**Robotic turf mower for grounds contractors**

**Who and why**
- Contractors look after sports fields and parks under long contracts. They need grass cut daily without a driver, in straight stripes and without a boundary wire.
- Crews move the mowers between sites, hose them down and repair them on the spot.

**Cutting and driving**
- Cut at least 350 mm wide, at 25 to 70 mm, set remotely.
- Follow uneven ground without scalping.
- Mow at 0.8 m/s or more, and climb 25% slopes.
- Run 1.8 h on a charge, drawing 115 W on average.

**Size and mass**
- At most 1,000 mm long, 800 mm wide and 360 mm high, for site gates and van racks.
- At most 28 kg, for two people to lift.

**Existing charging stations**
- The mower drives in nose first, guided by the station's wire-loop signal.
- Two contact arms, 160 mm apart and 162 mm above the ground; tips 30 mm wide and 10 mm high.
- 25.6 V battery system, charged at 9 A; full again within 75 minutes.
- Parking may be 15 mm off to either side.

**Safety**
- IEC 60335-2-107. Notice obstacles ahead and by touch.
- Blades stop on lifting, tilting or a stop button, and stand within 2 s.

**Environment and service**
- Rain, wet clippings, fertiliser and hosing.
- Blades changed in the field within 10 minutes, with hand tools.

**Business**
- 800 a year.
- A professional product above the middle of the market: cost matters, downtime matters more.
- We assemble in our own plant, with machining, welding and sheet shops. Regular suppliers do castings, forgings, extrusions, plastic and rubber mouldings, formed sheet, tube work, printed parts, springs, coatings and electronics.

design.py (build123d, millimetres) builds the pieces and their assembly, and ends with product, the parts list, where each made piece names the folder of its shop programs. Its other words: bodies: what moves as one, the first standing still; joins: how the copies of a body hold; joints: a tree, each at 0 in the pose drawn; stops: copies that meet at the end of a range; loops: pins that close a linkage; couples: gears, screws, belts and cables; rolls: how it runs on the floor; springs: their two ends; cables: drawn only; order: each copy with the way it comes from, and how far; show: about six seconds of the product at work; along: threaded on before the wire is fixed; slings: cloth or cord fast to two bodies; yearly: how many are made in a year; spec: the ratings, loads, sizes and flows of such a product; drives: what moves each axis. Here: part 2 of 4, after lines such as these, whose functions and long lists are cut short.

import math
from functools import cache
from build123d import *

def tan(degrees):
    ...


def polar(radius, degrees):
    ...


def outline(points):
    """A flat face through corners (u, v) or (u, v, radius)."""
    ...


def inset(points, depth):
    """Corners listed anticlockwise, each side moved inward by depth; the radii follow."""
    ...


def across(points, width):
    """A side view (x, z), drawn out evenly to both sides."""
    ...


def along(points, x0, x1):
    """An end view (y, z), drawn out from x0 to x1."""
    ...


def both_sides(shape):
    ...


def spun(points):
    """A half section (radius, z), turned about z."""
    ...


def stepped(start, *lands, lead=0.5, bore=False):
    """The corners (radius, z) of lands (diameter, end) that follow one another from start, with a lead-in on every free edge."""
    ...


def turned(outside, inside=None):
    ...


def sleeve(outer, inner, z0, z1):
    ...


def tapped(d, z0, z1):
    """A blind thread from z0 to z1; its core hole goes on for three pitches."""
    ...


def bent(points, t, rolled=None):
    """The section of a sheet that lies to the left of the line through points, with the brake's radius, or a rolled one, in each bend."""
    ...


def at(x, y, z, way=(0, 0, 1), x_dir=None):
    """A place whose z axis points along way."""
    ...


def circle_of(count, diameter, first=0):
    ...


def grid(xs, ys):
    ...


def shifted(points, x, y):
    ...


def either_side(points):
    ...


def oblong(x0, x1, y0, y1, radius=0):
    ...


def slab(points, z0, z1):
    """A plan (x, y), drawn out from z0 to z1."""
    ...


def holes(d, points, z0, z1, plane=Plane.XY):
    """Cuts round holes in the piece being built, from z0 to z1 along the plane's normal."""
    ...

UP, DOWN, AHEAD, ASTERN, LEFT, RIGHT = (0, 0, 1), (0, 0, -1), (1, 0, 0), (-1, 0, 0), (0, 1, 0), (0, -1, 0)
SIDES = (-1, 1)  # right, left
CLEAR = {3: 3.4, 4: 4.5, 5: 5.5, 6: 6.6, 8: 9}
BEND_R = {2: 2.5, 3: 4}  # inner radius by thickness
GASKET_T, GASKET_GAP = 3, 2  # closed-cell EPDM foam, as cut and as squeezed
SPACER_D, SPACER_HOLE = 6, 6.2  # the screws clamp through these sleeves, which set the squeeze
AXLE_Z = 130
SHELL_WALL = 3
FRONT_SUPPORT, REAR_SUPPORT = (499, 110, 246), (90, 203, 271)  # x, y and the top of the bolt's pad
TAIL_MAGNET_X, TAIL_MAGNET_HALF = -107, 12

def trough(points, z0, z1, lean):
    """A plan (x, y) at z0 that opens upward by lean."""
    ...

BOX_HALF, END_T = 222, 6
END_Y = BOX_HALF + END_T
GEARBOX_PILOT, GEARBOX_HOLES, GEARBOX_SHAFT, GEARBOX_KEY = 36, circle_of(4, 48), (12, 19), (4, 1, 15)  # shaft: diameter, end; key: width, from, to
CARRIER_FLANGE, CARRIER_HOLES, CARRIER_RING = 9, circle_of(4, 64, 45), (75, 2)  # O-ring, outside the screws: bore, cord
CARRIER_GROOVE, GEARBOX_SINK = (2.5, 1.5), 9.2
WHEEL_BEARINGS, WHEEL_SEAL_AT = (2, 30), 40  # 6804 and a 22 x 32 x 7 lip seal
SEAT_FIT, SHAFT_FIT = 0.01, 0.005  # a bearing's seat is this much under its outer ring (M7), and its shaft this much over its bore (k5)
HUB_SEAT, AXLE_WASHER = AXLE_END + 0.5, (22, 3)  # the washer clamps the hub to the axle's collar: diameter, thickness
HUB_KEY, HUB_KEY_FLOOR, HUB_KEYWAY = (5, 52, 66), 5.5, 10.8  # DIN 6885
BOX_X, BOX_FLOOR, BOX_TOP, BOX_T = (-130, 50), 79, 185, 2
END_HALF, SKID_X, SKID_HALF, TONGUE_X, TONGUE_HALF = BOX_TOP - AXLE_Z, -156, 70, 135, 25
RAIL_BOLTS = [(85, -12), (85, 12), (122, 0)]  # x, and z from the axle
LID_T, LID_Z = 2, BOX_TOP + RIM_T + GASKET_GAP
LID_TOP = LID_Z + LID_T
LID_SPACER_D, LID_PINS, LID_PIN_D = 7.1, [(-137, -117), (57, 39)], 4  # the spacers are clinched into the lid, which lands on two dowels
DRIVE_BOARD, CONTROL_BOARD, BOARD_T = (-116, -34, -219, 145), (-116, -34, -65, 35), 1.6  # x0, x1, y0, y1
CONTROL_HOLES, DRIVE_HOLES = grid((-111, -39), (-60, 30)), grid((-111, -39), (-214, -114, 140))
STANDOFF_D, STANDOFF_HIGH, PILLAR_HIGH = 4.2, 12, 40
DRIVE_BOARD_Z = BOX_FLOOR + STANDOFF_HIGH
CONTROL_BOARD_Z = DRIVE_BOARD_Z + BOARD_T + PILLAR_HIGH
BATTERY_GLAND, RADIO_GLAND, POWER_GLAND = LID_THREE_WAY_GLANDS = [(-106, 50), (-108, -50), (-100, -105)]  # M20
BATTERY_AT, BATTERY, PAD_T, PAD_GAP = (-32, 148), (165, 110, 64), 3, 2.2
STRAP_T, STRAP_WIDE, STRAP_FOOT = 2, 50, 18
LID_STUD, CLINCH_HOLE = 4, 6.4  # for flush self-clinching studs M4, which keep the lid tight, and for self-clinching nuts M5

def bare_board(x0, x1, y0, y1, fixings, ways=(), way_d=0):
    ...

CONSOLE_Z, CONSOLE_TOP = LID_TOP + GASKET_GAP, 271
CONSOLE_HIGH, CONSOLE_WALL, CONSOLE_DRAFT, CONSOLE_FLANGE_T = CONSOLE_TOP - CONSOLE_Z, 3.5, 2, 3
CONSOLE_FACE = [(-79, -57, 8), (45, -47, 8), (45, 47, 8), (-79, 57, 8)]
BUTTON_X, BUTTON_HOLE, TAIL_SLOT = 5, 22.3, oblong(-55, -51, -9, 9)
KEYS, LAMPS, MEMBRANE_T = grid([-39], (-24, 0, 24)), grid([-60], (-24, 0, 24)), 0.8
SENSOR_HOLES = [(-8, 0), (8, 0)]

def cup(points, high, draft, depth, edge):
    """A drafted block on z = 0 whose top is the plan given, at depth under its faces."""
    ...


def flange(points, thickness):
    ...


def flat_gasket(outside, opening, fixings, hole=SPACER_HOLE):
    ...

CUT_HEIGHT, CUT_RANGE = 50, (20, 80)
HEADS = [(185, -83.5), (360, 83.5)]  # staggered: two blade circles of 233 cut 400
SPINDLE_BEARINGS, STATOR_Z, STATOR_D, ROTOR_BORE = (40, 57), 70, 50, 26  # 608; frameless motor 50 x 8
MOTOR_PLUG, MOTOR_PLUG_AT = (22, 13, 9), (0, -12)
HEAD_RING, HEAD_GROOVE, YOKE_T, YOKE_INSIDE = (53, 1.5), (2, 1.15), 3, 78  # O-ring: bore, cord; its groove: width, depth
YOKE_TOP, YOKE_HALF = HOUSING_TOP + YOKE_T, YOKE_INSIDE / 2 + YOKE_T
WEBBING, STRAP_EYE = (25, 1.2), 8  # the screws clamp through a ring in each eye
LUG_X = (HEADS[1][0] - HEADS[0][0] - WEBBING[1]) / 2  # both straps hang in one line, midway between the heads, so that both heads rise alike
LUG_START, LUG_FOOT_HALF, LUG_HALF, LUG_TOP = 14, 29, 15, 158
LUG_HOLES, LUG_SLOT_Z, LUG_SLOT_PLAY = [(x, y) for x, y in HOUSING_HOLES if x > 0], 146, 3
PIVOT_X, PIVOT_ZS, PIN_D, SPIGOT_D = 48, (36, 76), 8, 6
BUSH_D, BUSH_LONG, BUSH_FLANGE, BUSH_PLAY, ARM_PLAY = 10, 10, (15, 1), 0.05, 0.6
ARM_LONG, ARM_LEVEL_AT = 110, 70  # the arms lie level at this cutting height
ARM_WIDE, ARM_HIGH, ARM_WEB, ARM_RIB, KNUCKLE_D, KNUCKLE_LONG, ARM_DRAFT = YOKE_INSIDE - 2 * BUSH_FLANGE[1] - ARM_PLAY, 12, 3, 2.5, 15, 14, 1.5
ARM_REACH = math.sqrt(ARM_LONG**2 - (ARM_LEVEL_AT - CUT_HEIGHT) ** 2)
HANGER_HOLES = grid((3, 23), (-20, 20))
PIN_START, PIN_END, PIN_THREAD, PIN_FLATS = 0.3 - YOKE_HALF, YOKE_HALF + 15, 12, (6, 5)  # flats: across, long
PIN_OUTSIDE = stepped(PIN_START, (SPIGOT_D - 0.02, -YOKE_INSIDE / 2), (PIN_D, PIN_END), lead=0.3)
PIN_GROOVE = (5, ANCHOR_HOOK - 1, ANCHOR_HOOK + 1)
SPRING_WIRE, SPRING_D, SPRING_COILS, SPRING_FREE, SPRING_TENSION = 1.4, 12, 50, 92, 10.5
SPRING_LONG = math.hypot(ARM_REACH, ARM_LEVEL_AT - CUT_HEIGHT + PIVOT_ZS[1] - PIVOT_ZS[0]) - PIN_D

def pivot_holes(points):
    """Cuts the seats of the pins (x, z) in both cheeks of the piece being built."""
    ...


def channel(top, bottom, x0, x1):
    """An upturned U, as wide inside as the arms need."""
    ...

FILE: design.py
@cache
def make_strap_lug():
    """Points forward on the rear head and back on the front one, clear of the upper arm. The head is levelled in its slot."""
    half = [(LUG_FOOT_HALF, 0), (LUG_FOOT_HALF, YOKE_TOP + 16, 6), (LUG_HALF, LUG_SLOT_Z - 8, 6), (LUG_HALF, LUG_TOP, 5)]
    with BuildPart() as part:
        add(across(bent([(LUG_START, YOKE_TOP), (LUG_X, YOKE_TOP), (LUG_X, LUG_TOP)], YOKE_T), 2 * LUG_FOOT_HALF))
        add(along(half + [(-y, *rest) for y, *rest in half[::-1]], 0, LUG_X), mode=Mode.INTERSECT)
        fillet(part.edges().filter_by(Axis.Z).group_by(Axis.X)[0], 4)
        holes(CLEAR[4], LUG_HOLES, YOKE_TOP, YOKE_TOP + YOKE_T)
        with BuildSketch(Plane.YZ.offset(LUG_X)):
            with Locations((0, LUG_SLOT_Z)):
                SlotCenterToCenter(2 * LUG_SLOT_PLAY, CLEAR[5], rotation=90)
        extrude(amount=-YOKE_T, mode=Mode.SUBTRACT)
    return part.part


@cache
def make_head_hanger():
    """Hangs under the deck and carries the arms' front pivots; z is the deck's underside."""
    lower, upper = HANGER_PIVOT_ZS
    with BuildPart() as part:
        add(channel(0, -100, -10, 32))
        add(across([(-7, 1), (-7, lower - 10, 6), (10, lower - 10, 9), (32, upper + 10, 10), (32, 1)], 100), mode=Mode.INTERSECT)
        pivot_holes([(0, lower), (0, upper)])
        holes(CLINCH_HOLE, HANGER_HOLES, -YOKE_T, 0)
    return part.part


def pillow(points, high):
    """A plan at the parting, drafted toward both sides."""
    return [trough(points, 0, high / 2, -ARM_DRAFT), trough(points, 0, high / 2, -ARM_DRAFT).mirror(Plane.XY)]


@cache
def make_head_arm(eye_d=BUSH_D):
    """A ribbed plate with a knuckle at each corner, reamed for a bush."""
    half, start, end = ARM_WIDE / 2 - 1, KNUCKLE_D / 2 + 2, ARM_LONG - KNUCKLE_D / 2 - 2
    plain = lambda *sizes: [p[:2] for p in oblong(*sizes)]
    bays = [start + ARM_RIB + (end - start - ARM_RIB) * k / 3 for k in range(4)]
    lanes = [-half + ARM_RIB + (2 * half - ARM_RIB) * k / 3 for k in range(4)]
    with BuildPart() as part:
        add(pillow(plain(start, end, -half, half), ARM_HIGH))
        for x0, x1 in zip(bays, bays[1:]):
            for y0, y1 in zip(lanes, lanes[1:]):
                pocket = trough(plain(x0, x1 - ARM_RIB, y0, y1 - ARM_RIB), ARM_WEB / 2, ARM_HIGH, ARM_DRAFT)
                add([pocket, pocket.mirror(Plane.XY)], mode=Mode.SUBTRACT)
        for x, neck in ((0, (5, start + 1)), (ARM_LONG, (end - 1, ARM_LONG - 5))):
            eye = at(x, ARM_WIDE / 2, 0, RIGHT) * Solid.make_cylinder(KNUCKLE_D / 2, KNUCKLE_LONG)
            eye = eye.fuse(*pillow(plain(*neck, half - KNUCKLE_LONG + 2, half - KNUCKLE_LONG + 2 + ARM_RIB), ARM_HIGH - 2), *pillow(plain(*neck, half - ARM_RIB - 0.5, half - 0.5), ARM_HIGH - 2))
            add(both_sides(eye))
        holes(eye_d, [(0, 0), (ARM_LONG, 0)], -50, 50, Plane.XZ)
    return part.part


@cache
def make_pivot_pin():
    across_flats, long = PIN_FLATS
    with BuildPart() as part:
        add(turned(PIN_OUTSIDE))
        add(sleeve(2 * PIN_D, *PIN_GROOVE), mode=Mode.SUBTRACT)
        add(tapped(4, PIN_START, PIN_START + PIN_THREAD), mode=Mode.SUBTRACT)
        add(both_sides(slab(oblong(-PIN_D, PIN_D, across_flats / 2, PIN_D), PIN_END - long, PIN_END)), mode=Mode.SUBTRACT)
    return part.part


@cache
def make_balance_spring():
    with BuildPart() as part:
        add(sleeve(SPRING_D, SPRING_D - 2 * SPRING_WIRE, 0, SPRING_LONG))
    return part.part


# ---------------------------------------------------------------- cutting height (z runs along the shaft, to the left)
DRUM_D, DRUM_WIDE = 40, 27
STRAP_R = (DRUM_D + WEBBING[1]) / 2
LIFT_X, LIFT_Z, LIFT_HALF, LIFT_T = (HEADS[0][0] + HEADS[1][0]) / 2 - STRAP_R, 262, 150, 3  # the gears and their motor stand over closed deck
TUBE_D, TUBE_WALL, TUBE_HALF, TUBE_KEY_HOLE = 16, 2, LIFT_HALF + 8, 5.2
MODULE, PINION_TEETH, GEAR_TEETH, BACKLASH, GEAR_WIDE, GEAR_GAP = 1, 18, 72, 0.1, 8, 8
GEAR_CENTRES = MODULE * (PINION_TEETH + GEAR_TEETH) / 2
GEAR_PIN_Z, GEAR_HUB_D = GEAR_WIDE + 6, 28
GEAR_OUTSIDE = stepped(0, (MODULE * (GEAR_TEETH + 2), GEAR_WIDE), (GEAR_HUB_D, GEAR_WIDE + 12), lead=0.3)
GEAR_INSIDE = stepped(0, (TUBE_D + 0.1, GEAR_WIDE + 12), bore=True)
PINION_OUTSIDE = stepped(1, (14, GEAR_GAP - 0.5), (MODULE * (PINION_TEETH + 2), GEAR_GAP + GEAR_WIDE + 0.5), lead=0.3)
PINION_INSIDE = stepped(1, (6.02, GEAR_GAP + GEAR_WIDE + 0.5), lead=0.3, bore=True)
PINION_SCREW_Z = 4.2
LIFT_RANGE = (-85, 83)  # degrees of the shaft from a cut of 20 to one of 80
HOME_R, HOME_POCKET = 28, (10.2, 3)
HOME_MAGNET = polar(HOME_R, 270 + LIFT_RANGE[1])  # meets its sensor with the heads fully raised
TUBE_PINS = (GEAR_GAP + GEAR_PIN_Z - LIFT_HALF, LIFT_HALF - GEAR_GAP - 6)  # through the gear and the collar
BLOCK_HOLE = 22
BLOCK_OUTSIDE = stepped(-6, (BLOCK_HOLE - 0.2, 0), (28, GEAR_GAP - 0.3))
BLOCK_INSIDE = stepped(-6, (TUBE_D + 0.3, GEAR_GAP - 0.3), bore=True)
DRUM_OUTSIDE = stepped(-DRUM_WIDE / 2 - 2, (DRUM_D + 4, DRUM_WIDE / 2 + 2))
DRUM_INSIDE = stepped(-DRUM_WIDE / 2 - 2, (TUBE_D + 0.1, DRUM_WIDE / 2 + 2), bore=True)
LIFT_FOOT, LIFT_FOOT_HOLES, LIFT_MOTOR_HOLES = 44, grid((-25, 25), [-35]), grid((-25, 8), (-9, 9))


def teeth(count, z0, z1):
    """An involute spur gear's outline, with a tooth on +x."""
    pitch_r = MODULE * count / 2
    base_r, root_r, tip_r = pitch_r * math.cos(math.radians(20)), pitch_r - 1.25 * MODULE, pitch_r + MODULE + 0.2
    unwound = lambda r: math.degrees(math.tan(a := math.acos(min(base_r / r, 1))) - a)
    half = lambda r: math.degrees((math.pi * MODULE - 2 * BACKLASH) / 4 / pitch_r) + unwound(pitch_r) - unwound(r)
    start = max(base_r, root_r)
    radii = [start + (tip_r - start) * k / 2 for k in range(3)]
    edges = []
    for k in range(count):
        turn = 360 / count * k
        rise, fall = ([polar(r, turn + way * half(r)) for r in radii] for way in (-1, 1))
        feet = polar(root_r, turn - half(start)), polar(root_r, turn + half(start)), polar(root_r, turn + 360 / count - half(start))
        edges += [Edge.make_three_point_arc(*rise), Edge.make_line(rise[-1], fall[-1]), Edge.make_three_point_arc(*fall[::-1]), Edge.make_line(*feet[1:])]
        if start > root_r:
            edges += [Edge.make_line(feet[0], rise[0]), Edge.make_line(fall[0], feet[1])]
    return Solid.extrude(Pos(0, 0, z0) * Face(Wire(edges)), (0, 0, z1 - z0))


@cache
def make_lift_gear():
    with BuildPart() as part:
        add(turned(GEAR_OUTSIDE, GEAR_INSIDE))
        add(teeth(GEAR_TEETH, -1, 30), mode=Mode.INTERSECT)
        holes(4, [(0, GEAR_PIN_Z)], -20, 20, Plane.YZ)
        holes(HOME_POCKET[0], [HOME_MAGNET], 0, HOME_POCKET[1])
        holes(CLEAR[3], [HOME_MAGNET], 0, GEAR_WIDE)
    return part.part


@cache
def make_lift_pinion():
    with BuildPart() as part:
        add(turned(PINION_OUTSIDE, PINION_INSIDE))
        add(teeth(PINION_TEETH, 0, 30), mode=Mode.INTERSECT)
        holes(3, [(0, PINION_SCREW_Z)], 0, 8, Plane.YZ)
    return part.part


@cache
def make_lift_tube():
    with BuildPart() as part:
        add(sleeve(TUBE_D, TUBE_D - 2 * TUBE_WALL, -TUBE_HALF, TUBE_HALF))
        holes(4, grid([0], TUBE_PINS), -10, 10, Plane.YZ)
        holes(TUBE_KEY_HOLE, [(0, y) for _, y in HEADS], -10, 0, Plane.YZ)  # the straps' screws also key the drums
    return part.part


@cache
def make_lift_drum():
    with BuildPart() as part:
        add(turned(DRUM_OUTSIDE, DRUM_INSIDE))
        add(sleeve(2 * DRUM_D, DRUM_D, -DRUM_WIDE / 2, DRUM_WIDE / 2), mode=Mode.SUBTRACT)
        holes(5, [(0, 0)], -DRUM_D, 0, Plane.YZ)
    return part.part


@cache
def make_lift_block():
    with BuildPart() as part:
        add(turned(BLOCK_OUTSIDE, BLOCK_INSIDE))
    return part.part


@cache
def make_lift_bracket():
    """Stands on the deck with its foot toward -y. One pattern of holes serves both sides."""
    high = LIFT_Z - DECK_PLATE_TOP
    with BuildPart() as part:
        add(along(bent([(-LIFT_FOOT, 0), (0, 0), (0, high + 46)], LIFT_T), -35, 35))
        add(across([(-35, -1), (35, -1), (35, high - 25, 20), (18, high + 46, 8), (-18, high + 46, 8), (-35, high - 25, 20)], 120), mode=Mode.INTERSECT)
        add(slab([(-35, 1), (-35, -LIFT_FOOT, 6), (35, -LIFT_FOOT, 6), (35, 1)], 0, 150), mode=Mode.INTERSECT)
        holes(CLEAR[5], LIFT_FOOT_HOLES, 0, LIFT_T)
        holes(BLOCK_HOLE, [(0, high)], 0, LIFT_T, Plane.XZ)
        holes(11, [(0, high - GEAR_CENTRES)], 0, LIFT_T, Plane.XZ)
        holes(CLEAR[3], [(x, high - GEAR_CENTRES + z) for x, z in LIFT_MOTOR_HOLES] + [(-5, high + HOME_R + z) for z, _ in SENSOR_HOLES], 0, LIFT_T, Plane.XZ)
    return part.part


@cache
def make_lift_strap():
    """Webbing from a head's lug straight up and over its drum; the origin is on the drum's axis."""
    (wide, t), eye_z = WEBBING, CUT_HEIGHT + LUG_SLOT_Z - LIFT_Z
    with BuildPart() as part:
        with BuildSketch(Plane.XZ):
            with BuildLine():
                Line((STRAP_R, eye_z - 12), (STRAP_R, 0))
                CenterArc((0, 0), STRAP_R, 0, 210)
            trace(line_width=t)
        extrude(amount=wide / 2, both=True)
        holes(STRAP_EYE, [(0, eye_z)], 0, DRUM_D, Plane.YZ)
        holes(STRAP_EYE, [(0, 0)], -DRUM_D, 0, Plane.YZ)
    return part.part

# ---------------------------------------------------------------- frame (x from the axle, z from the deck plate's underside)
FRAME_T, DECK_PLATE_TOP = 3, BOX_TOP
DECK_PLATE_Z = DECK_PLATE_TOP - FRAME_T
FRAME_X, FRAME_HALF, RAIL_FLANGE, NOSE_X, NOSE_HALF = (68, 572), END_Y + FRAME_T, 40, 590, 152
RAIL_HOLES, RAIL_PAD = grid((195, 340, 490), [REAR_SUPPORT[1]]), (515, 149)  # at the front the flange widens and carries the caster
CASTERS, CASTER_HOLES = grid([545], (-180, 180)), circle_of(4, 50, 45)
HANGERS, HANGER_PIVOT_ZS = [(x + PIVOT_X + ARM_REACH, y) for x, y in HEADS], [ARM_LEVEL_AT + z - DECK_PLATE_Z for z in PIVOT_ZS]
HANDLE_X, HANDLE_HALF, HANDLE_HIGH, HANDLE_D, HANDLE_BEND, HANDLE_THREAD = 455, 64, 44, 14, 21, 15  # with the shell off, the robot is carried by this and the skids
DECK_WINDOWS = [*(oblong(x0, x1, y - YOKE_HALF - 3, y + YOKE_HALF + 3, 10) for (x0, x1), (_, y) in zip(((142, 290), (255, 408)), HEADS)),  # over the heads
                oblong(HANDLE_X - 30, HANDLE_X + 30, 13 - HANDLE_HALF, HANDLE_HALF - 13, 15)]  # for the fingers
SONAR_X, SONAR_Y, SONAR_Z, HOLDER_T, HOLDER_HOLES = 420, 157, 274, 3, grid((-36, -18), [0])
GNSS_MAST, RADIO_MAST = MASTS = [(330, 0), (171, 114)]  # in a bump the shell lands on the contact bar, short of the antennas
MAST_Y, MAST_HIGH, MAST_T, MAST_HOLES, GROUND_PLATE = 30, 95, 3, grid((-27, 27), [11]), (110, 1.5)
HARNESS_Y, HARNESS_Z, HANDLE_CLIP, NOSE_CLIP = -14, 200, (450, 88), (560, 100)
LENGTHWISE_CLIPS, CROSSWISE_CLIPS = [*grid((160, 280), [HARNESS_Y]), *either_side([HANDLE_CLIP])], either_side([NOSE_CLIP])
GROMMET_X, GROMMET = 544, (25, 19, 29, 2)  # hole, bore, flange and its thickness
DUCT_T, DUCT_X, DUCT_HALF, DUCT_Z = 2, 526, 36, (64, 178)
BAR_Z, BAR_HIGH, BAR_T, BAR_HOLES = 153, 50, 10, grid((-130, 0, 130), [-17])
CONTACT_Y, CONTACT_Z, CONTACT_WIDE, CONTACT_T, CONTACT_HOLES = 120, 162, 32, 0.8, grid([-23], (-9, 9))  # the leaf's knee; its x runs inboard from there
CONTACT_CURVE, CONTACT_LEAN, CONTACT_LONG, CONTACT_TAB, TERMINAL_AT = 200, 8, 90, 14, -40  # its radius and angle; its tab stands out past the bar and takes the lead
RADAR_AT, RADAR_FLANGE, RADAR_HOLES, RADAR_WAY = (0, -3), 4, grid((-17.5, 17.5), [0]), (0, 3, 12)  # on the bar; its lead and plug pass back through the way: x, y, diameter
FRONT_BOX_Z, FRONT_BOX_HIGH, FRONT_BOX_WALL = 91, 36, 2.5
FRONT_BOX_FACE, FRONT_BOX_FLANGE, FRONT_BOX_HOLES = oblong(-60, 60, -23, 23, 6), oblong(-75, 75, -29, 29, 5), grid((-68, 68), (-20, 20))
FRONT_GASKET_OPENING = inset(FRONT_BOX_FACE, 1)
COIL_BOARD, COIL_HOLES, COIL_STANDOFF, FRONT_GLAND_Y = (-55, 55, -18, 18), grid((-51, 51), (-14, 14)), 16, 17
COIL_WAYS, COIL_WAY_D, COIL_PLUG_Y = grid((-FRONT_GLAND_Y, FRONT_GLAND_Y), [0]), 18, 31  # the cables and their plugs pass from the glands through the board


@cache
def make_rail(side=1):
    (rear, front), deep = FRAME_X, AXLE_Z - TONGUE_HALF - DECK_PLATE_Z
    (pad_x, pad_y), edge = RAIL_PAD, FRAME_HALF - RAIL_FLANGE
    with BuildPart() as part:
        add(along(bent([(FRAME_HALF, deep), (FRAME_HALF, 0), (pad_y, 0)], FRAME_T), rear, front))
        add(slab([(rear, FRAME_HALF), (rear, edge, 6), (pad_x - 15, edge, 12), (pad_x, pad_y, 12), (front, pad_y, 8), (front, FRAME_HALF)], deep, 0), mode=Mode.INTERSECT)
        add(across([(rear, 1), (rear, deep, 6), (TONGUE_X + 5, deep, 30), (280, -38, 30), (front, -38, 8), (front, 1)], 500), mode=Mode.INTERSECT)
        holes(CLEAR[6], RAIL_HOLES, -FRAME_T, 0)
        holes(GUIDE_HOLE, [REAR_SUPPORT[:2]], -FRAME_T, 0)
        holes(CLEAR[5], shifted(CASTER_HOLES, *CASTERS[1]), -FRAME_T, 0)
        holes(CLEAR[6], [(x, AXLE_Z + z - DECK_PLATE_Z) for x, z in RAIL_BOLTS], -FRAME_HALF, -END_Y, Plane.XZ)
    return part.part if side > 0 else mirror(part.part, Plane.XZ)


def make_left_rail():
    return make_rail(1)


def make_right_rail():
    return make_rail(-1)


DECK_BOLTS = [*(p for x, y in HANGERS for p in shifted(HANGER_HOLES, x, y)), *(p for x, y in CASTERS for p in shifted(CASTER_HOLES, x, y))]
HANDLE_FEET, MAST_NUTS = either_side([(HANDLE_X, HANDLE_HALF)]), [p for mast in MASTS for p in shifted(MAST_HOLES, *mast)]
LIFT_NUTS, HOLDER_NUTS = either_side(shifted(LIFT_FOOT_HOLES, LIFT_X, -LIFT_HALF)), either_side(shifted(HOLDER_HOLES, SONAR_X, SONAR_Y))


@cache
def make_deck_plate():
    """Carries all that lies ahead of the rear box. Its nose is bent down for the charge contacts and the front box."""
    rear, bend_x = FRAME_X[0], NOSE_X - FRAME_T - BEND_R[FRAME_T]
    half = [(bend_x - 4, NOSE_HALF, 2), (bend_x - 4, FRAME_HALF, 25), (rear, FRAME_HALF, 6)]
    bar_z, box_z = BAR_Z - DECK_PLATE_Z, FRONT_BOX_Z - DECK_PLATE_Z
    (_, low, _), (wide, _, _) = FRONT_BOX_FLANGE[:2]
    apron = [(wide, box_z + low, 5), (wide, bar_z - BAR_HIGH / 2, 10), (NOSE_HALF, bar_z - BAR_HIGH / 2, 5), (NOSE_HALF, FRAME_T)]
    with BuildPart() as part:
        add(across(bent([(NOSE_X, box_z + low), (NOSE_X, FRAME_T), (bend_x - 1, FRAME_T)], FRAME_T), 2 * NOSE_HALF))
        add(along(apron + [(-y, *rest) for y, *rest in apron[::-1]], bend_x - 1, NOSE_X), mode=Mode.INTERSECT)
        add(slab([(bend_x - 1, NOSE_HALF), *half, *((x, -y, r) for x, y, r in half[::-1]), (bend_x - 1, -NOSE_HALF)], 0, FRAME_T))
        add([slab(window, 0, FRAME_T) for window in DECK_WINDOWS], mode=Mode.SUBTRACT)
        holes(CLEAR[6], either_side(RAIL_HOLES) + HANDLE_FEET, 0, FRAME_T)
        holes(GUIDE_HOLE, either_side([REAR_SUPPORT[:2], FRONT_SUPPORT[:2]]), 0, FRAME_T)
        holes(CLEAR[5], DECK_BOLTS, 0, FRAME_T)
        holes(CLINCH_HOLE, LIFT_NUTS + HOLDER_NUTS + MAST_NUTS, 0, FRAME_T)
        holes(6.5, LENGTHWISE_CLIPS + CROSSWISE_CLIPS, 0, FRAME_T)
        holes(GROMMET[0], [(GROMMET_X, 0)], 0, FRAME_T)
        for d, points, z in ((CLEAR[5], BAR_HOLES, bar_z), (RADAR_WAY[2] + 2, [RADAR_WAY[:2]], bar_z), (CLEAR[4], FRONT_BOX_HOLES, box_z),
                             (STANDOFF_D, COIL_HOLES, box_z), (16.2, [(-FRONT_GLAND_Y, 0)], box_z), (20.2, [(FRONT_GLAND_Y, 0)], box_z)):
            holes(d, shifted(points, 0, z), NOSE_X - FRAME_T, NOSE_X, Plane.YZ)
    return part.part


@cache
def make_cable_guard():
    """Shuts the cables off from the cutting chamber, from the deck down to their glands; open below, to drain. x is from the back of the nose."""
    back, inside, wide = DUCT_X + DUCT_T + FRAME_T - NOSE_X, DUCT_HALF - DUCT_T, FRONT_BOX_FLANGE[1][0]
    with BuildPart() as part:
        add(slab(bent([(0, -wide), (0, -inside), (back, -inside), (back, inside), (0, inside), (0, wide)], DUCT_T), *DUCT_Z))
        add(along(oblong(-wide, wide, *DUCT_Z, 4), back - DUCT_T, 0), mode=Mode.INTERSECT)
        holes(CLEAR[4], shifted(FRONT_BOX_HOLES, 0, FRONT_BOX_Z), -DUCT_T, 0, Plane.YZ)
    return part.part


@cache
def make_handle():
    with BuildPart() as part:
        with BuildLine(Plane.YZ) as centre:
            FilletPolyline((-HANDLE_HALF, 0), (-HANDLE_HALF, HANDLE_HIGH), (HANDLE_HALF, HANDLE_HIGH), (HANDLE_HALF, 0), radius=HANDLE_BEND)
        with BuildSketch(Plane((0, -HANDLE_HALF, 0))):
            Circle(HANDLE_D / 2)
        sweep(path=centre.line)
        with Locations(*either_side([(0, HANDLE_HALF)])):
            add(tapped(6, 0, HANDLE_THREAD), mode=Mode.SUBTRACT)
    return part.part


@cache
def make_sonar_holder():
    high = SONAR_Z - DECK_PLATE_TOP
    with BuildPart() as part:
        add(across(bent([(-45, 0), (0, 0), (0, high + 30)], HOLDER_T), 60))
        add(along([(-28, -1), (28, -1), (28, high + 28, 27), (-28, high + 28, 27)], -50, 1), mode=Mode.INTERSECT)
        holes(30.5, [(0, high)], -HOLDER_T, 0, Plane.YZ)
        holes(CLEAR[5], HOLDER_HOLES, 0, HOLDER_T)
    return part.part


@cache
def make_antenna_mast():
    with BuildPart() as part:
        add(along(bent([(2, 0), (MAST_Y, 0), (MAST_Y, MAST_HIGH), (-18, MAST_HIGH)], MAST_T), -36, 36))
        add(across([(-36, -1), (36, -1), (36, 15, 10), (18, MAST_HIGH - 15, 10), (18, MAST_HIGH + 1), (-18, MAST_HIGH + 1), (-18, MAST_HIGH - 15, 10), (-36, 15, 10)], 100), mode=Mode.INTERSECT)
        holes(CLEAR[5], MAST_HOLES, 0, MAST_T)
        holes(12.3, [(0, 0)], MAST_HIGH - MAST_T, MAST_HIGH)
    return part.part


@cache
def make_ground_plate():
    with BuildPart() as part:
        add(sleeve(GROUND_PLATE[0], 12.3, 0, GROUND_PLATE[1]))
    return part.part


CONTACT_SCREWS = [(side * (CONTACT_Y - x), CONTACT_Z - BAR_Z + y) for side in SIDES for x, y in CONTACT_HOLES]


@cache
def make_contact_bar():
    """Insulates and backs the charge contacts and carries the radar; x runs across the robot and y up."""
    with BuildPart() as part:
        add(slab(oblong(-NOSE_HALF, NOSE_HALF, -BAR_HIGH / 2, BAR_HIGH / 2), 0, BAR_T))
        holes(5, BAR_HOLES, 0, BAR_T)
        holes(4, CONTACT_SCREWS + shifted(RADAR_HOLES, *RADAR_AT), 0, BAR_T)
        holes(RADAR_WAY[2], [RADAR_WAY[:2]], 0, BAR_T)
    return part.part


@cache
def make_charge_contact():
    """A curved leaf that lies across the nose window. In the window's middle the station's arm presses it back by 5.6 mm before it lies on its bar."""
    foot, root = TERMINAL_AT - CONTACT_TAB / 2, CONTACT_Y - NOSE_HALF
    half = [(foot, CONTACT_TAB / 2, 3), (root, CONTACT_TAB / 2, 2), (root, CONTACT_WIDE / 2, 3), (CONTACT_LONG + 1, CONTACT_WIDE / 2, 0)]
    with BuildPart() as part:
        add(across(bent([(foot, 0), (0, 0), (CONTACT_LONG, CONTACT_LONG * tan(CONTACT_LEAN))], CONTACT_T, CONTACT_CURVE), CONTACT_WIDE))
        add(slab(half + [(x, -y, r) for x, y, r in half[::-1]], -1, 20), mode=Mode.INTERSECT)
        fillet(part.edges().filter_by(lambda e: e.length < 1).group_by(Axis.X)[-1], 4)
        holes(CLEAR[4], [*CONTACT_HOLES, (TERMINAL_AT, 0)], 0, CONTACT_T)
    return part.part


@cache
def make_front_box():
    with BuildPart() as part:
        add(cup(FRONT_BOX_FACE, FRONT_BOX_HIGH, CONSOLE_DRAFT, 0, 4))
        add(flange(FRONT_BOX_FLANGE, CONSOLE_FLANGE_T))
        add(cup(FRONT_BOX_FACE, FRONT_BOX_HIGH, CONSOLE_DRAFT, FRONT_BOX_WALL, 4), mode=Mode.SUBTRACT)
        holes(SPACER_HOLE, FRONT_BOX_HOLES, 0, CONSOLE_FLANGE_T)
    return part.part


@cache
def make_front_gasket():
    return flat_gasket(FRONT_BOX_FLANGE, FRONT_GASKET_OPENING, FRONT_BOX_HOLES)


@cache
def make_coil_board():
    return bare_board(*COIL_BOARD, COIL_HOLES, COIL_WAYS, COIL_WAY_D)


# ---------------------------------------------------------------- caster (z from the ground)
CASTER_R, CASTER_HUB, CASTER_TRAIL, FORK_T, FORK_TOP = 50, 50, 32, 3, 111
FORK_INSIDE = CASTER_HUB + 1
SWIVEL_Z, SWIVEL_TOP, SWIVEL_BEARINGS, SWIVEL_FLANGE = 128, DECK_PLATE_Z - FRAME_T, (135, 167), 6  # 6001
SWIVEL_OUTSIDE = stepped(SWIVEL_Z, (38, SWIVEL_TOP - SWIVEL_FLANGE), (62, SWIVEL_TOP))
SWIVEL_INSIDE = stepped(SWIVEL_Z, (28 - SEAT_FIT, SWIVEL_BEARINGS[0] + 8), (25, SWIVEL_BEARINGS[1]), (28 - SEAT_FIT, SWIVEL_TOP), bore=True)
STEM_OUTSIDE = stepped(FORK_TOP, (27, SWIVEL_BEARINGS[0] - 2), (16, SWIVEL_BEARINGS[0]), (11.99, SWIVEL_TOP - 0.7))  # it slides into its bearings (g6), and its foot shuts the dirt out
STEM_GROOVE, STEM_THREAD, STEM_FLATS = (11.5, SWIVEL_BEARINGS[1] + 8, SWIVEL_BEARINGS[1] + 9.1), 15, (24, 10)
SLEEVE_OUTSIDE, SLEEVE_INSIDE = stepped(0, (11.8, FORK_INSIDE), lead=0.3), stepped(0, (8.2, FORK_INSIDE), lead=0.2, bore=True)


@cache
def make_caster_fork():
    half = FORK_INSIDE / 2 + FORK_T
    leg = [(-20, FORK_TOP + 1), (-20, FORK_TOP - 14, 8), (-CASTER_TRAIL - 18, CASTER_R - 12, 11), (-CASTER_TRAIL + 9, CASTER_R - 12, 11), (20, FORK_TOP - 14, 8), (20, FORK_TOP + 1)]
    with BuildPart() as part:
        add(along(bent([(half, 20), (half, FORK_TOP), (-half, FORK_TOP), (-half, 20)], FORK_T), -60, 30))
        add(across(leg, 80), mode=Mode.INTERSECT)
        holes(8.4, [(0, 0)], FORK_TOP - FORK_T, FORK_TOP)
        holes(8.4, [(-CASTER_TRAIL, CASTER_R)], -30, 30, Plane.XZ)
    return part.part


@cache
def make_caster_stem():
    across_flats, high = STEM_FLATS
    with BuildPart() as part:
        add(turned(STEM_OUTSIDE))
        add(sleeve(14, *STEM_GROOVE), mode=Mode.SUBTRACT)
        add(tapped(8, FORK_TOP, FORK_TOP + STEM_THREAD), mode=Mode.SUBTRACT)
        add(both_sides(slab(oblong(-15, 15, across_flats / 2, 15), FORK_TOP, FORK_TOP + high)), mode=Mode.SUBTRACT)
    return part.part


@cache
def make_swivel_housing():
    with BuildPart() as part:
        add(turned(SWIVEL_OUTSIDE, SWIVEL_INSIDE))
        holes(5, CASTER_HOLES, SWIVEL_TOP - SWIVEL_FLANGE, SWIVEL_TOP)
    return part.part


@cache
def make_caster_sleeve():
    with BuildPart() as part:
        add(turned(SLEEVE_OUTSIDE, SLEEVE_INSIDE))
    return part.part


# ---------------------------------------------------------------- shell support (z from the deck, or from one riser's height over it)
# The shell snaps on four balls. Each stands on a rubber mount, which leans in a collision, and each mount on a post, which slides up when the shell is lifted.
SHELL_TRAVEL, SUPPORT_T, MOUNT_HIGH, POST_D, POST_LONG = 10, 2, 25, 10, 25
GUIDE_THREAD, GUIDE_HOLE, GUIDE_FLANGE = (14, 1), 14.2, 2
GUIDE_FOOT = GUIDE_FLANGE + SHELL_TRAVEL - POST_LONG
GUIDE_OUTSIDE = stepped(GUIDE_FOOT, (GUIDE_THREAD[0], 0), (22, GUIDE_FLANGE), lead=0.7)
GUIDE_INSIDE = stepped(GUIDE_FOOT, (POST_D + 0.1, GUIDE_FLANGE), lead=0.3, bore=True)
SUPPORT_HIGH = FRONT_SUPPORT[2] - SHELL_WALL - DECK_PLATE_TOP
RISER_HIGH = REAR_SUPPORT[2] - FRONT_SUPPORT[2]
MOUNT_Z = SUPPORT_T + GUIDE_FLANGE
BALL_D, BALL_Z, WAIST_Z = 10, MOUNT_Z + MOUNT_HIGH + 12, MOUNT_Z + MOUNT_HIGH / 2
MOUNT_LEAN = round(math.degrees(math.asin(SHELL_TRAVEL / (BALL_Z - WAIST_Z))))
SENSOR_X, SENSOR_Z, MAGNET_T = 22, 36, 4
SOCKET_Z, SOCKET_TOP, SOCKET_MOUTH = BALL_Z - 5.5, SUPPORT_HIGH - MAGNET_T, 9.3  # the magnet is clamped between socket and shell
SOCKET_OUTSIDE = stepped(SOCKET_Z, (14, SOCKET_TOP - 5), (18, SOCKET_TOP), lead=0.4)
SOCKET_ROOM, SOCKET_FLOOR = (BALL_D + 0.2, BALL_Z - 2, BALL_Z + 3), BALL_Z + 4


@cache
def make_post_guide():
    with BuildPart() as part:
        add(turned(GUIDE_OUTSIDE, GUIDE_INSIDE))
    return part.part


@cache
def make_shell_socket():
    """The ball joint's socket, whose head carries the shell."""
    mouth = SOCKET_MOUTH / 2
    with BuildPart() as part:
        add(turned(SOCKET_OUTSIDE, [(mouth + 1.5, SOCKET_Z), (mouth, SOCKET_Z + 2.8), (mouth, SOCKET_FLOOR), (3, SOCKET_FLOOR), (3, SOCKET_TOP)]))
        add(sleeve(SOCKET_ROOM[0], 0, *SOCKET_ROOM[1:]), mode=Mode.SUBTRACT)
    return part.part


@cache
def make_sensor_bracket(raised=0):
    with BuildPart() as part:
        add(across(bent([(-14, 0), (SENSOR_X, 0), (SENSOR_X, raised + SENSOR_Z + 8)], SUPPORT_T), 28))
        add(slab([(-14, -14, 8), (30, -14), (30, 14), (-14, 14, 8)], 0, 90), mode=Mode.INTERSECT)
        holes(GUIDE_HOLE, [(0, 0)], 0, SUPPORT_T)
        holes(CLEAR[3], shifted(SENSOR_HOLES, 0, raised + SENSOR_Z), SENSOR_X - SUPPORT_T, SENSOR_X, Plane.YZ)
    return part.part


def make_tall_sensor_bracket():
    return make_sensor_bracket(RISER_HIGH)

# ---------------------------------------------------------------- standard parts and bought units
CAP_HEAD = {3: (5.5, 2.5), 4: (7, 3), 5: (8.5, 4), 6: (10, 5)}  # diameter, key
BUTTON_HEAD = {3: (5.7, 1.65, 2), 4: (7.6, 2.2, 2.5), 5: (9.5, 2.75, 3), 6: (10.5, 3.3, 4), 8: (14, 4.4, 5)}
HEX_HEAD = {6: (10, 4), 8: (13, 5.3)}
LOCK_NUT = {3: (5.5, 2.4, 4), 4: (7, 3.2, 5), 5: (8, 4.7, 6.2), 6: (10, 5.2, 7), 8: (13, 6.8, 9.2)}
BEARING = {608: (8, 22, 7), 6001: (12, 28, 8), 6804: (20, 32, 7)}
CIRCLIP = {8: (7.6, 0.8, 1.5, 3.2), 12: (11.5, 1, 1.8, 3.3), 20: (19, 1.2, 2.6, 4)}  # groove, thickness, width, lugs
WASHER_T, WASHER_GAP, WASHER_D = 1.2, 1, {12: 16, 16: 19, 20: 24, 22: 29}  # sealing washers: free, squeezed, outside
GLAND = {16: (19, 22, 23), 20: (24, 26, 26)}  # spanner sizes of body and locknut, height
GLAND_WAYS = {1: (8.4, [(0, 0)]), 3: (4.6, circle_of(3, 8, 90)), 4: (4.6, circle_of(4, 8, 45)), 5: (4.2, circle_of(5, 8.4))}  # diameter, places
STANDOFF_THREAD, SEALING_RING_T, TERMINAL_T, TERMINAL_BARREL = 5, 1, 0.8, 4
BATTERY_SOCKET, SOUNDER_DEEP = 12, 18


def hexagon(across_flats, z0, z1):
    return slab(circle_of(6, across_flats / math.cos(math.radians(30))), z0, z1)


def shank(d, length):
    return [(0, -length), (0.4 * d, -length), (d / 2, 0.1 * d - length), (d / 2, 0)]


def socket_screw(section, key, top):
    with BuildPart() as part:
        add(spun(section))
        add(hexagon(key, top - 0.55 * key, top), mode=Mode.SUBTRACT)
    return part.part


@cache
def make_cap_screw(d, length):
    head, key = CAP_HEAD[d]
    return socket_screw([*shank(d, length), (head / 2, 0), (head / 2, 0.9 * d), (head / 2 - 0.1 * d, d), (0, d)], key, d)


@cache
def make_button_screw(d, length):
    head, high, key = BUTTON_HEAD[d]
    return socket_screw([*shank(d, length), (head / 2, 0), (head / 2, 0.15 * high), (0.45 * head, 0.42 * high), (0.34 * head, 0.78 * high), (0.24 * head, high), (0, high)], key, high)


@cache
def make_countersunk_screw(d, length):
    return socket_screw([*shank(d, length)[:-1], (d / 2, -0.62 * d), (1.12 * d, 0), (0, 0)], 2.5, 0)


@cache
def make_set_screw(d, length):
    return socket_screw([*shank(d, length), (0, 0)], d / 2, 0)

@cache
def make_hex_bolt(d, length):
    with BuildPart() as part:
        add(spun([*shank(d, length), (0, 0)]))
        add(hexagon(HEX_HEAD[d][0], 0, HEX_HEAD[d][1]))
    return part.part


@cache
def make_blade_screw():
    with BuildPart() as part:
        add(spun([*shank(5, 9.5)[:-1], (2.5, -2.5), (3.5, -2.5), (3.5, 0), (5.5, 0), (5.5, 2.2), (5, 2.7), (0, 2.7)]))
        add(slab(oblong(-6, 6, -0.6, 0.6), 1.4, 2.7), mode=Mode.SUBTRACT)
    return part.part


@cache
def make_lock_nut(d):
    across_flats, metal, high = LOCK_NUT[d]
    with BuildPart() as part:
        add(hexagon(across_flats, 0, metal))
        add(Solid.make_cone(0.47 * across_flats, 0.4 * across_flats, high - metal, Plane((0, 0, metal))))
        holes(d, [(0, 0)], 0, high)
    return part.part


@cache
def make_thin_nut(d, across_flats, high):
    with BuildPart() as part:
        add(hexagon(across_flats, 0, high))
        holes(d, [(0, 0)], 0, high)
    return part.part


@cache
def make_ring(outer, inner, high, z=0):
    with BuildPart() as part:
        add(sleeve(outer, inner, z, z + high))
    return part.part


@cache
def make_clinch_nut():
    with BuildPart() as part:
        add([sleeve(CLINCH_HOLE, 5, -0.9, 0), sleeve(8.7, 5, 0, 2)])
    return part.part


@cache
def make_clinch_stud(length):
    r = LID_STUD / 2
    with BuildPart() as part:
        add(spun([(0, 0), (r, 0), (r, length - 0.45), (r - 0.45, length), (0, length)]))
    return part.part


@cache
def make_blind_standoff(high):
    with BuildPart() as part:
        Cylinder(STANDOFF_D / 2, high, align=(Align.CENTER, Align.CENTER, Align.MIN))
        holes(3, [(0, 0)], high - STANDOFF_THREAD, high)
    return part.part


@cache
def make_pillar(d, across_flats, high, stud):
    with BuildPart() as part:
        add(hexagon(across_flats, 0, high))
        add(spun([*shank(d, stud), (0, 0)]))
        holes(d, [(0, 0)], high - 2.5 * d, high)
    return part.part


@cache
def make_bearing_ring(number, outer):
    bore, outside, wide = BEARING[number]
    split_d = bore + 0.32 * (outside - bore)
    with BuildPart() as part:
        add(sleeve(outside, split_d + 0.2, 0, wide) if outer else sleeve(split_d, bore, 0, wide))
    return part.part


@cache
def make_circlip(d):
    groove, t, wide, lug = CIRCLIP[d]
    with BuildPart() as part:
        with BuildSketch():
            with Locations((0, 0.2 * wide)):
                Circle(groove / 2 + 0.8 * wide)
            add(outline(oblong(-1.4 * lug, 1.4 * lug, -groove, -0.3 * groove)))
            Circle(groove / 2 + lug, mode=Mode.INTERSECT)
            Circle(groove / 2, mode=Mode.SUBTRACT)
            add(outline(oblong(-0.4 * lug, 0.4 * lug, -groove, 0)), mode=Mode.SUBTRACT)
        extrude(amount=t)
    return part.part


@cache
def make_shaft_seal(d, outside):
    """7 wide, its dust lip at z = 0."""
    r, far = d / 2, outside / 2
    with BuildPart() as part:
        add(spun([(r, 0), (far, 0), (far, 7), (far - 1.3, 7), (far - 1.3, 1.5), (r + 1.8, 1.5), (r + 1.8, 6), (r + 0.8, 6), (r, 5), (r + 0.7, 1.5), (r, 0.6)]))
    return part.part


@cache
def make_o_ring(bore, cord):
    with BuildPart() as part:
        Torus((bore + cord) / 2, cord / 2)
    return part.part


def parallel_key(wide, start, end, floor):
    """DIN 6885 A, square, lying along z on the +x side of its shaft."""
    return along(oblong(-wide / 2, wide / 2, start, end, wide / 2 - 0.01), floor, floor + wide)


@cache
def make_hub_key():
    with BuildPart() as part:
        add(parallel_key(*HUB_KEY, HUB_KEY_FLOOR))
    return part.part


@cache
def make_gland(d, ways):
    """M16 takes one cable of 7, M20 three to five of 3 to 4."""
    spanner, _, high = GLAND[d]
    with BuildPart() as part:
        add(spun([(0, -9), (d / 2, -9), (d / 2, 8), (spanner / 2, 8), (spanner / 2, high - 5, 3), (spanner / 2 - 4, high), (0, high)]))
        add([hexagon(spanner, 0, 5), hexagon(spanner, 8, 14)])
        holes(*GLAND_WAYS[ways], -9, high)
    return part.part


@cache
def make_gearmotor():
    """z as the wheel drive's: a 56 planetary gearbox, a 57 square brushless motor, then its brake."""
    face = -END_T
    with BuildPart() as part:
        add(turned(stepped(face - 62, (56, face), (GEARBOX_PILOT - 0.05, face + 2.5))))
        add(slab(oblong(-28.5, 28.5, -28.5, 28.5, 9), face - 138, face - 62))
        add(turned(stepped(face - 168, (52, face - 138), lead=2)))
        holes(GEARBOX_SHAFT[0] + 0.1, [(0, 0)], face - 10, face + 3)
        holes(4, GEARBOX_HOLES, face - 10, face)
    return part.part


@cache
def make_gearmotor_shaft():
    d, end = GEARBOX_SHAFT
    with BuildPart() as part:
        add(turned(stepped(-END_T - 9.9, (d - 0.02, end))))
        add(parallel_key(GEARBOX_KEY[0] - 0.02, *GEARBOX_KEY[1:], d / 2 - 2.5))
    return part.part


@cache
def make_stator():
    with BuildPart() as part:
        add(sleeve(STATOR_D, 35, 0, 8))
        with PolarLocations(19.5, 18):
            Box(5, 2.6, 20, mode=Mode.SUBTRACT)
    return part.part


@cache
def make_windings():
    with BuildPart() as part:
        add([sleeve(46.8, 37.6, z, z + 4) for z in (-4, 8)])
        with Locations((0, 0, 4)):
            with PolarLocations(20.5, 18):
                Box(3, 2.6, 8)
    return part.part


@cache
def make_hall_board():
    with BuildPart() as part:
        add(sleeve(46, 35.8, 12, 13.2))
        add(slab(oblong(0, 30, -30, 30), 12, 14), mode=Mode.SUBTRACT)
    return part.part


@cache
def make_rotor():
    with BuildPart() as part:
        add(sleeve(33.8, ROTOR_BORE, -2, 10))
        with PolarLocations(16.9, 20):
            Box(4.3, 0.5, 30, mode=Mode.SUBTRACT)
    return part.part


@cache
def make_lift_motor():
    """Its mounting face is z = 0 and its motor lies toward -x."""
    with BuildPart() as part:
        add(slab(oblong(-31.5, 14.5, -16, 16, 3), -25, 0))
        add(Solid.make_cylinder(5, 0.8))
        add(at(-31.5, 0, -12.5, ASTERN) * turned(stepped(0, (24.4, 31), (8, 34))))
        holes(3, LIFT_MOTOR_HOLES, -6, 0)
        holes(6.1, [(0, 0)], -20, 1)
    return part.part


@cache
def make_lift_motor_shaft():
    with BuildPart() as part:
        add(turned(stepped(-19.9, (6, 14), lead=0.3)))
        add(slab(oblong(2.5, 4, -4, 4), 3, 14), mode=Mode.SUBTRACT)
    return part.part


@cache
def make_set_collar():
    with BuildPart() as part:
        add(turned(stepped(0, (28, 12)), stepped(0, (TUBE_D + 0.05, 12), bore=True)))
        holes(4, [(0, 6)], -15, 15, Plane.YZ)
    return part.part


@cache
def make_caster_wheel():
    with BuildPart() as part:
        half = [(6, 0), (14, 0), (14, 22), (36, 23), (36, 10), (39.5, 10)]
        add(spun(half + [(r, CASTER_HUB - z) for r, z in half[::-1]]))
    return part.part


@cache
def make_caster_tread():
    with BuildPart() as part:
        add(spun([(39.5, 9), (CASTER_R, 9, 7), (CASTER_R, CASTER_HUB - 9, 7), (39.5, CASTER_HUB - 9)]))
    return part.part


@cache
def make_battery():
    long, wide, high = BATTERY
    with BuildPart() as part:
        Box(long, wide, high, align=(Align.CENTER, Align.CENTER, Align.MIN))
        fillet(part.edges(), 3)
        with Locations(*((s * (STRAP_WIDE / 2 + 2.5), 0, high) for s in SIDES)):
            Box(4, wide - 20, 4)  # beads that locate the strap
        add(at(BATTERY_GLAND[0] - BATTERY_AT[0], -wide / 2, OVER_LID - LID_TOP - PAD_GAP, RIGHT) * Solid.make_cylinder(7.5, BATTERY_SOCKET))
    return part.part


@cache
def make_main_switch():
    with BuildPart() as part:
        add(slab(oblong(-14, 14, -8, 8, 2), -LID_T - 20, -LID_T))
        add(spun([(0, -LID_T), (6, -LID_T), (6, 9), (4, 12), (2.2, 15), (3, 27, 2), (0, 27)]))
    return part.part


@cache
def make_keypad():
    with BuildPart() as part:
        add(slab(inset(CONSOLE_FACE, 4.5), 0, MEMBRANE_T))
        holes(31, [(BUTTON_X, 0)], 0, MEMBRANE_T)
        for points, d in ((KEYS, 16), (LAMPS, 6)):
            with Locations(*points):
                add(Solid.make_cone(d / 2, d / 2 - 1, 0.7, Plane((0, 0, MEMBRANE_T))))
    return part.part


@cache
def make_stop_button_body():
    with BuildPart() as part:
        add(spun([(0, -40), (10, -40), (10, -14), (11, -14), (11, 0), (15, 0), (15, 2), (6.1, 2), (6.1, -12), (0, -12)]))
    return part.part


@cache
def make_stop_button_head():
    with BuildPart() as part:
        add(spun([(0, -9), (6, -9), (6, 5), (17.5, 5), (17.5, 4), (20, 4), (20, 9.5, 2), (16, 9.5), (15, 9), (0, 9)]))
    return part.part


@cache
def make_hall_sensor():
    with BuildPart() as part:
        add(slab(oblong(-14, 14, -5, 14, 2), 0, 6))
        holes(3.2, SENSOR_HOLES, 0, 6)
    return part.part


@cache
def make_tail_magnet():
    with BuildPart() as part:
        add(slab(oblong(-5, 5, -TAIL_MAGNET_HALF - 5, TAIL_MAGNET_HALF + 5, 2), 0, 6))
        holes(3.2, either_side([(0, TAIL_MAGNET_HALF)]), 0, 6)
    return part.part


@cache
def make_sonar():
    with BuildPart() as part:
        add(spun([(0, -28), (15, -28), (15, 0), (25, 0), (25, 12, 3), (13.5, 12), (13, 13), (11.5, 13), (10.5, 8), (0, 8)]))
    return part.part


@cache
def make_radar():
    """Its lead leaves at the back."""
    with BuildPart() as part:
        add(slab(oblong(-22, 22, -17, 17, 3), 0, RADAR_FLANGE))
        add(slab(oblong(-13, 13, -16, 16, 2), 0, 10))
        holes(CLEAR[4], RADAR_HOLES, 0, RADAR_FLANGE)
    return part.part


@cache
def make_antenna():
    with BuildPart() as part:
        add(spun([(0, -16), (6, -16), (6, 0), (33, 0), (31, 21, 10), (0, 21)]))
    return part.part


@cache
def make_radio_antenna():
    with BuildPart() as part:
        add(spun([(0, -16), (6, -16), (6, 0), (25, 0), (24, 16, 8), (0, 16)]))
    return part.part


@cache
def make_motor_plug():
    with BuildPart() as part:
        Box(*MOTOR_PLUG, align=(Align.CENTER, Align.CENTER, Align.MIN))
    return part.part


@cache
def make_pivot_bush():
    """Its flange stands on z = 0."""
    flange_d, t = BUSH_FLANGE
    with BuildPart() as part:
        add(turned(stepped(t - BUSH_LONG, (BUSH_D + 0.04, 0), (flange_d, t), lead=0.3), stepped(t - BUSH_LONG, (PIN_D + BUSH_PLAY, t), lead=0.3, bore=True)))
    return part.part


@cache
def make_grommet():
    """A snap bushing: a smooth liner inside a ring of barbed fingers."""
    hole, bore, flange_d, t = GROMMET
    r, under, end = hole / 2 - 0.05, -FRAME_T - 0.1, -9
    with BuildPart() as part:
        add(spun([(r - 1, 0), (r - 1, end), (r - 0.4, end), (r + 0.5, under - 0.4), (r + 0.5, under), (r, under), (r, 0)]))
        with PolarLocations(0, 4, angular_range=180):
            Box(flange_d, 2, -end, align=(Align.CENTER, Align.CENTER, Align.MAX), mode=Mode.SUBTRACT)
        add(spun([(bore / 2, end), (bore / 2 + 1, end), (bore / 2 + 1, 0), (flange_d / 2, 0), (flange_d / 2, t, 0.8), (bore / 2, t, 1.5)]))
    return part.part


@cache
def make_dowel(d, length):
    with BuildPart() as part:
        add(turned(stepped(0, (d, length), lead=0.1 * d)))
    return part.part


@cache
def make_shell_mount():
    """The waisted rubber, with its stud."""
    with BuildPart() as part:
        add(spun([*shank(6, 15), (12.5, 0), (12.5, 3), (5, MOUNT_HIGH / 2, 8), (12.5, MOUNT_HIGH - 3), (12.5, MOUNT_HIGH), (0, MOUNT_HIGH)]))
        add(make_mount_plate(), mode=Mode.SUBTRACT)
        holes(6, [(0, 0)], MOUNT_HIGH - 9, MOUNT_HIGH)
    return part.part


@cache
def make_mount_plate():
    """The tapped plate that is bonded to the top of the rubber."""
    with BuildPart() as part:
        add([sleeve(25, 6, MOUNT_HIGH - 2, MOUNT_HIGH), sleeve(9, 6, MOUNT_HIGH - 8, MOUNT_HIGH - 2)])
    return part.part


@cache
def make_ball_stud():
    with BuildPart() as part:
        add(spun([*shank(6, 8), (3, 10), (0, 10)]))
        add(hexagon(10, 0, 3))
        with Locations((0, 0, BALL_Z - MOUNT_Z - MOUNT_HIGH)):
            Sphere(BALL_D / 2)
    return part.part


@cache
def make_home_magnet():
    with BuildPart() as part:
        add(spun([(5, 0), (5, 3), (1.7, 3), (1.7, 1.8), (3.5, 0)]))
    return part.part


@cache
def make_ring_terminal():
    """Its lead leaves along x."""
    with BuildPart() as part:
        with BuildSketch():
            Circle(4.25)
            add(outline(oblong(0, 7.6, -1.7, 1.7)))
            Circle(2.15, mode=Mode.SUBTRACT)
        extrude(amount=TERMINAL_T)
        add(at(7, 0, TERMINAL_BARREL / 2, AHEAD) * sleeve(TERMINAL_BARREL, TERMINAL_BARREL - 2 * TERMINAL_T, 0, 4.8))
    return part.part


@cache
def make_sounder():
    with BuildPart() as part:
        add(spun([(0, -SOUNDER_DEEP), (11, -SOUNDER_DEEP), (11, 0), (15, 0), (15, 8, 2), (5, 8), (5, 6), (0, 6)]))
    return part.part


@cache
def make_vent():
    with BuildPart() as part:
        add(spun([(0, -8), (6, -8), (6, 3), (7.8, 3), (7.8, 7, 1.5), (0, 7)]))
        add(hexagon(17, 0, 3))
    return part.part


@cache
def make_harness_clip():
    high = HARNESS_Z - DECK_PLATE_TOP
    with BuildPart() as part:
        add(at(-4, 0, high, AHEAD) * sleeve(26, 22, 0, 8))
        add(spun([(0, -7), (2.5, -7), (3.65, -FRAME_T - 0.4), (3.65, -FRAME_T - 0.1), (3.15, -FRAME_T - 0.1), (3.15, 0), (7, 0), (7, 1.5), (3.5, 3), (0, 3)]))
        add(slab(oblong(-2, 2, -5, 5), -7, 0), mode=Mode.SUBTRACT)
    return part.part


# ---------------------------------------------------------------- where each piece lies, in the order in which it is fitted
PLACES, BODIES, JOINS, ORDER = {}, {"frame": []}, [], []
HAND = {-1: "right", 1: "left"}
HEAD_NAMES = ("rear", "front")


def heading(place, axis=UP):
    return [round(v, 4) for v in (place * Pos(*axis)).position - place.position]


def fit(name, places, body="frame", way=UP, travel=60, **more):
    """Notes the copies of a piece and gives the step that brings them in, along way in their own axes."""
    places = [places] if isinstance(places, Location) else places
    first = len(PLACES.setdefault(name, []))
    PLACES[name] += places
    copies = [f"{name}-{first + k + 1}" for k in range(len(places))]
    BODIES.setdefault(body, []).extend(copies)
    return {"put": copies, **(more or {"from": heading(places[0], way), "travel": travel})}


def join(step, other, how):
    """Joins each copy of a step to its mate in another step, or to that step's only copy."""
    JOINS.extend([copy, other["put"][k % len(other["put"])], how] for k, copy in enumerate(step["put"]))
    return step


def together(step, *others):
    return {**step, "put": [copy for s in (step, *others) for copy in s["put"]]}


def line(*steps):
    ORDER.extend(steps)


def bench(name, *steps, way=UP, travel=120, **more):
    """Builds a group aside and gives the step that brings it in."""
    ORDER.append({"group": name, "steps": list(steps)})
    return {"put": ["@" + name], **(more or {"from": list(way), "travel": travel})}


def spots(frame, points, z=0, way=UP):
    return [frame * at(x, y, z, way) for x, y in points]


def bolted(screw, frame, points, z, grip, body="frame", way=UP):
    """Screws whose heads bear at z, with lock nuts behind the grip."""
    size = screw.split()[-1].split("x")[0]
    return (fit(screw, spots(frame, points, z, way), body, travel=30),
            fit(f"Lock nut {size}", spots(frame, points, z - way[2] * grip, (0, 0, -way[2])), body, travel=15))


def bearing(number, place, seat, shaft, bodies, way):
    """Both rings of a bearing: the outer one pressed into its seat and the inner one onto its shaft, or sliding where that is None."""
    rings = [fit(f"Bearing {number} {which} ring", place, body, way) for which, body in zip(("outer", "inner"), bodies)]
    return together(*(join(ring, mate, "press") if mate else ring for ring, mate in zip(rings, (seat, shaft))))


def glands(size, frame, points, z, grip, body="frame", insert=""):
    return (fit(f"Sealing washer M{size}", spots(frame, points, z + (WASHER_GAP - WASHER_T) / 2), body, travel=20), fit(f"Gland M{size}{insert}", spots(frame, points, z + WASHER_GAP), body, travel=20),
            fit(f"Gland nut M{size}", spots(frame, points, z - grip, DOWN), body, travel=15))


def squeezed(frame, gap=GASKET_GAP, t=GASKET_T):
    return frame * Pos(0, 0, (gap - t) / 2)


def sealed(name, place, size):
    """A panel part's sealing washer, and the part on it."""
    return fit(f"Sealing washer M{size}", squeezed(place, WASHER_GAP, WASHER_T)), fit(name, place * Pos(0, 0, WASHER_GAP))


ORIGIN, ON_DECK, UNDER_DECK = Location(), Pos(0, 0, DECK_PLATE_TOP), Pos(0, 0, DECK_PLATE_Z)
DRIVES = {side: at(0, side * END_Y, AXLE_Z, (0, side, 0)) for side in SIDES}

# The rear box, its wheel drives and its boards
tub = fit("Box tub", Pos(0, 0, BOX_FLOOR))
line(tub, join(fit("Standoff M3x12", spots(ORIGIN, CONTROL_HOLES + DRIVE_HOLES, BOX_FLOOR), way=DOWN), tub, "press"))
ends = [join(fit("End plate", drive * Pos(0, 0, -END_T)), tub, "weld") for drive in DRIVES.values()]
rim = join(fit("Box rim", Pos(0, 0, BOX_TOP)), tub, "weld")
line(*(join(end, rim, "weld") for end in ends), rim, join(fit("Dowel 4x12", spots(ORIGIN, LID_PINS, BOX_TOP)), rim, "press"))
for side, drive in DRIVES.items():
    wheel = f"{HAND[side]} wheel"
    carrier, axle = fit("Bearing carrier", drive), fit("Wheel axle", drive, wheel, travel=80)
    line(together(fit("Gearmotor", drive, path=[[0, -side * 28, 0], [0, 0, 120]]), fit("Gearmotor shaft", drive, wheel)),
         fit("Countersunk screw M4x14", spots(drive, GEARBOX_HOLES, -0.12)))
    shaft = bench(f"{wheel} axle", axle, bearing(6804, drive * Pos(0, 0, WHEEL_BEARINGS[1]), None, axle, ("frame", wheel), DOWN), fit("Axle spacer", drive, wheel, DOWN), way=heading(drive), travel=80)
    line(bench(f"{wheel} bearing", carrier, bearing(6804, drive * Pos(0, 0, WHEEL_BEARINGS[0]), carrier, axle, ("frame", wheel), DOWN), shaft,
               join(fit("Circlip 20", drive * Pos(0, 0, WHEEL_BEARINGS[0] - CIRCLIP[20][1]), wheel, DOWN), axle, "snap"),
               join(fit("Wheel seal", drive * at(0, 0, WHEEL_SEAL_AT + 7, DOWN), way=DOWN), carrier, "press"),
               fit("Carrier O-ring", drive * Pos(0, 0, CARRIER_GROOVE[1] / 2), way=DOWN), way=heading(drive), travel=60),
         fit("Sealing ring M6", spots(drive, CARRIER_HOLES, CARRIER_FLANGE)), fit("Cap screw M6x16", spots(drive, CARRIER_HOLES, CARRIER_FLANGE + SEALING_RING_T)),
         fit("Hub key", drive, wheel, AHEAD, 10), fit("Wheel hub", drive, wheel),
         fit("Axle washer", drive * Pos(0, 0, HUB_SEAT), wheel), fit("Cap screw M6x12", drive * Pos(0, 0, HUB_SEAT + AXLE_WASHER[1]), wheel))
line(fit("Drive board", Pos(0, 0, DRIVE_BOARD_Z), travel=120), fit("Cap screw M3x6", spots(ORIGIN, DRIVE_HOLES, DRIVE_BOARD_Z + BOARD_T), travel=110),
     fit("Board pillar", spots(ORIGIN, CONTROL_HOLES, DRIVE_BOARD_Z + BOARD_T), travel=110),
     fit("Control board", Pos(0, 0, CONTROL_BOARD_Z), travel=80), fit("Cap screw M3x6", spots(ORIGIN, CONTROL_HOLES, CONTROL_BOARD_Z + BOARD_T), travel=80))

# The lid, the console and the battery
CONSOLE, BATTERY_PLACE, ON_LID, SLEEVE_TOP = Pos(0, 0, CONSOLE_Z), Pos(*BATTERY_AT, LID_TOP), Pos(0, 0, LID_TOP), GASKET_GAP + CONSOLE_FLANGE_T
BUTTON = Pos(BUTTON_X, 0, CONSOLE_TOP + WASHER_GAP)
lid, console = fit("Box lid", Pos(0, 0, LID_Z)), fit("Console", CONSOLE)
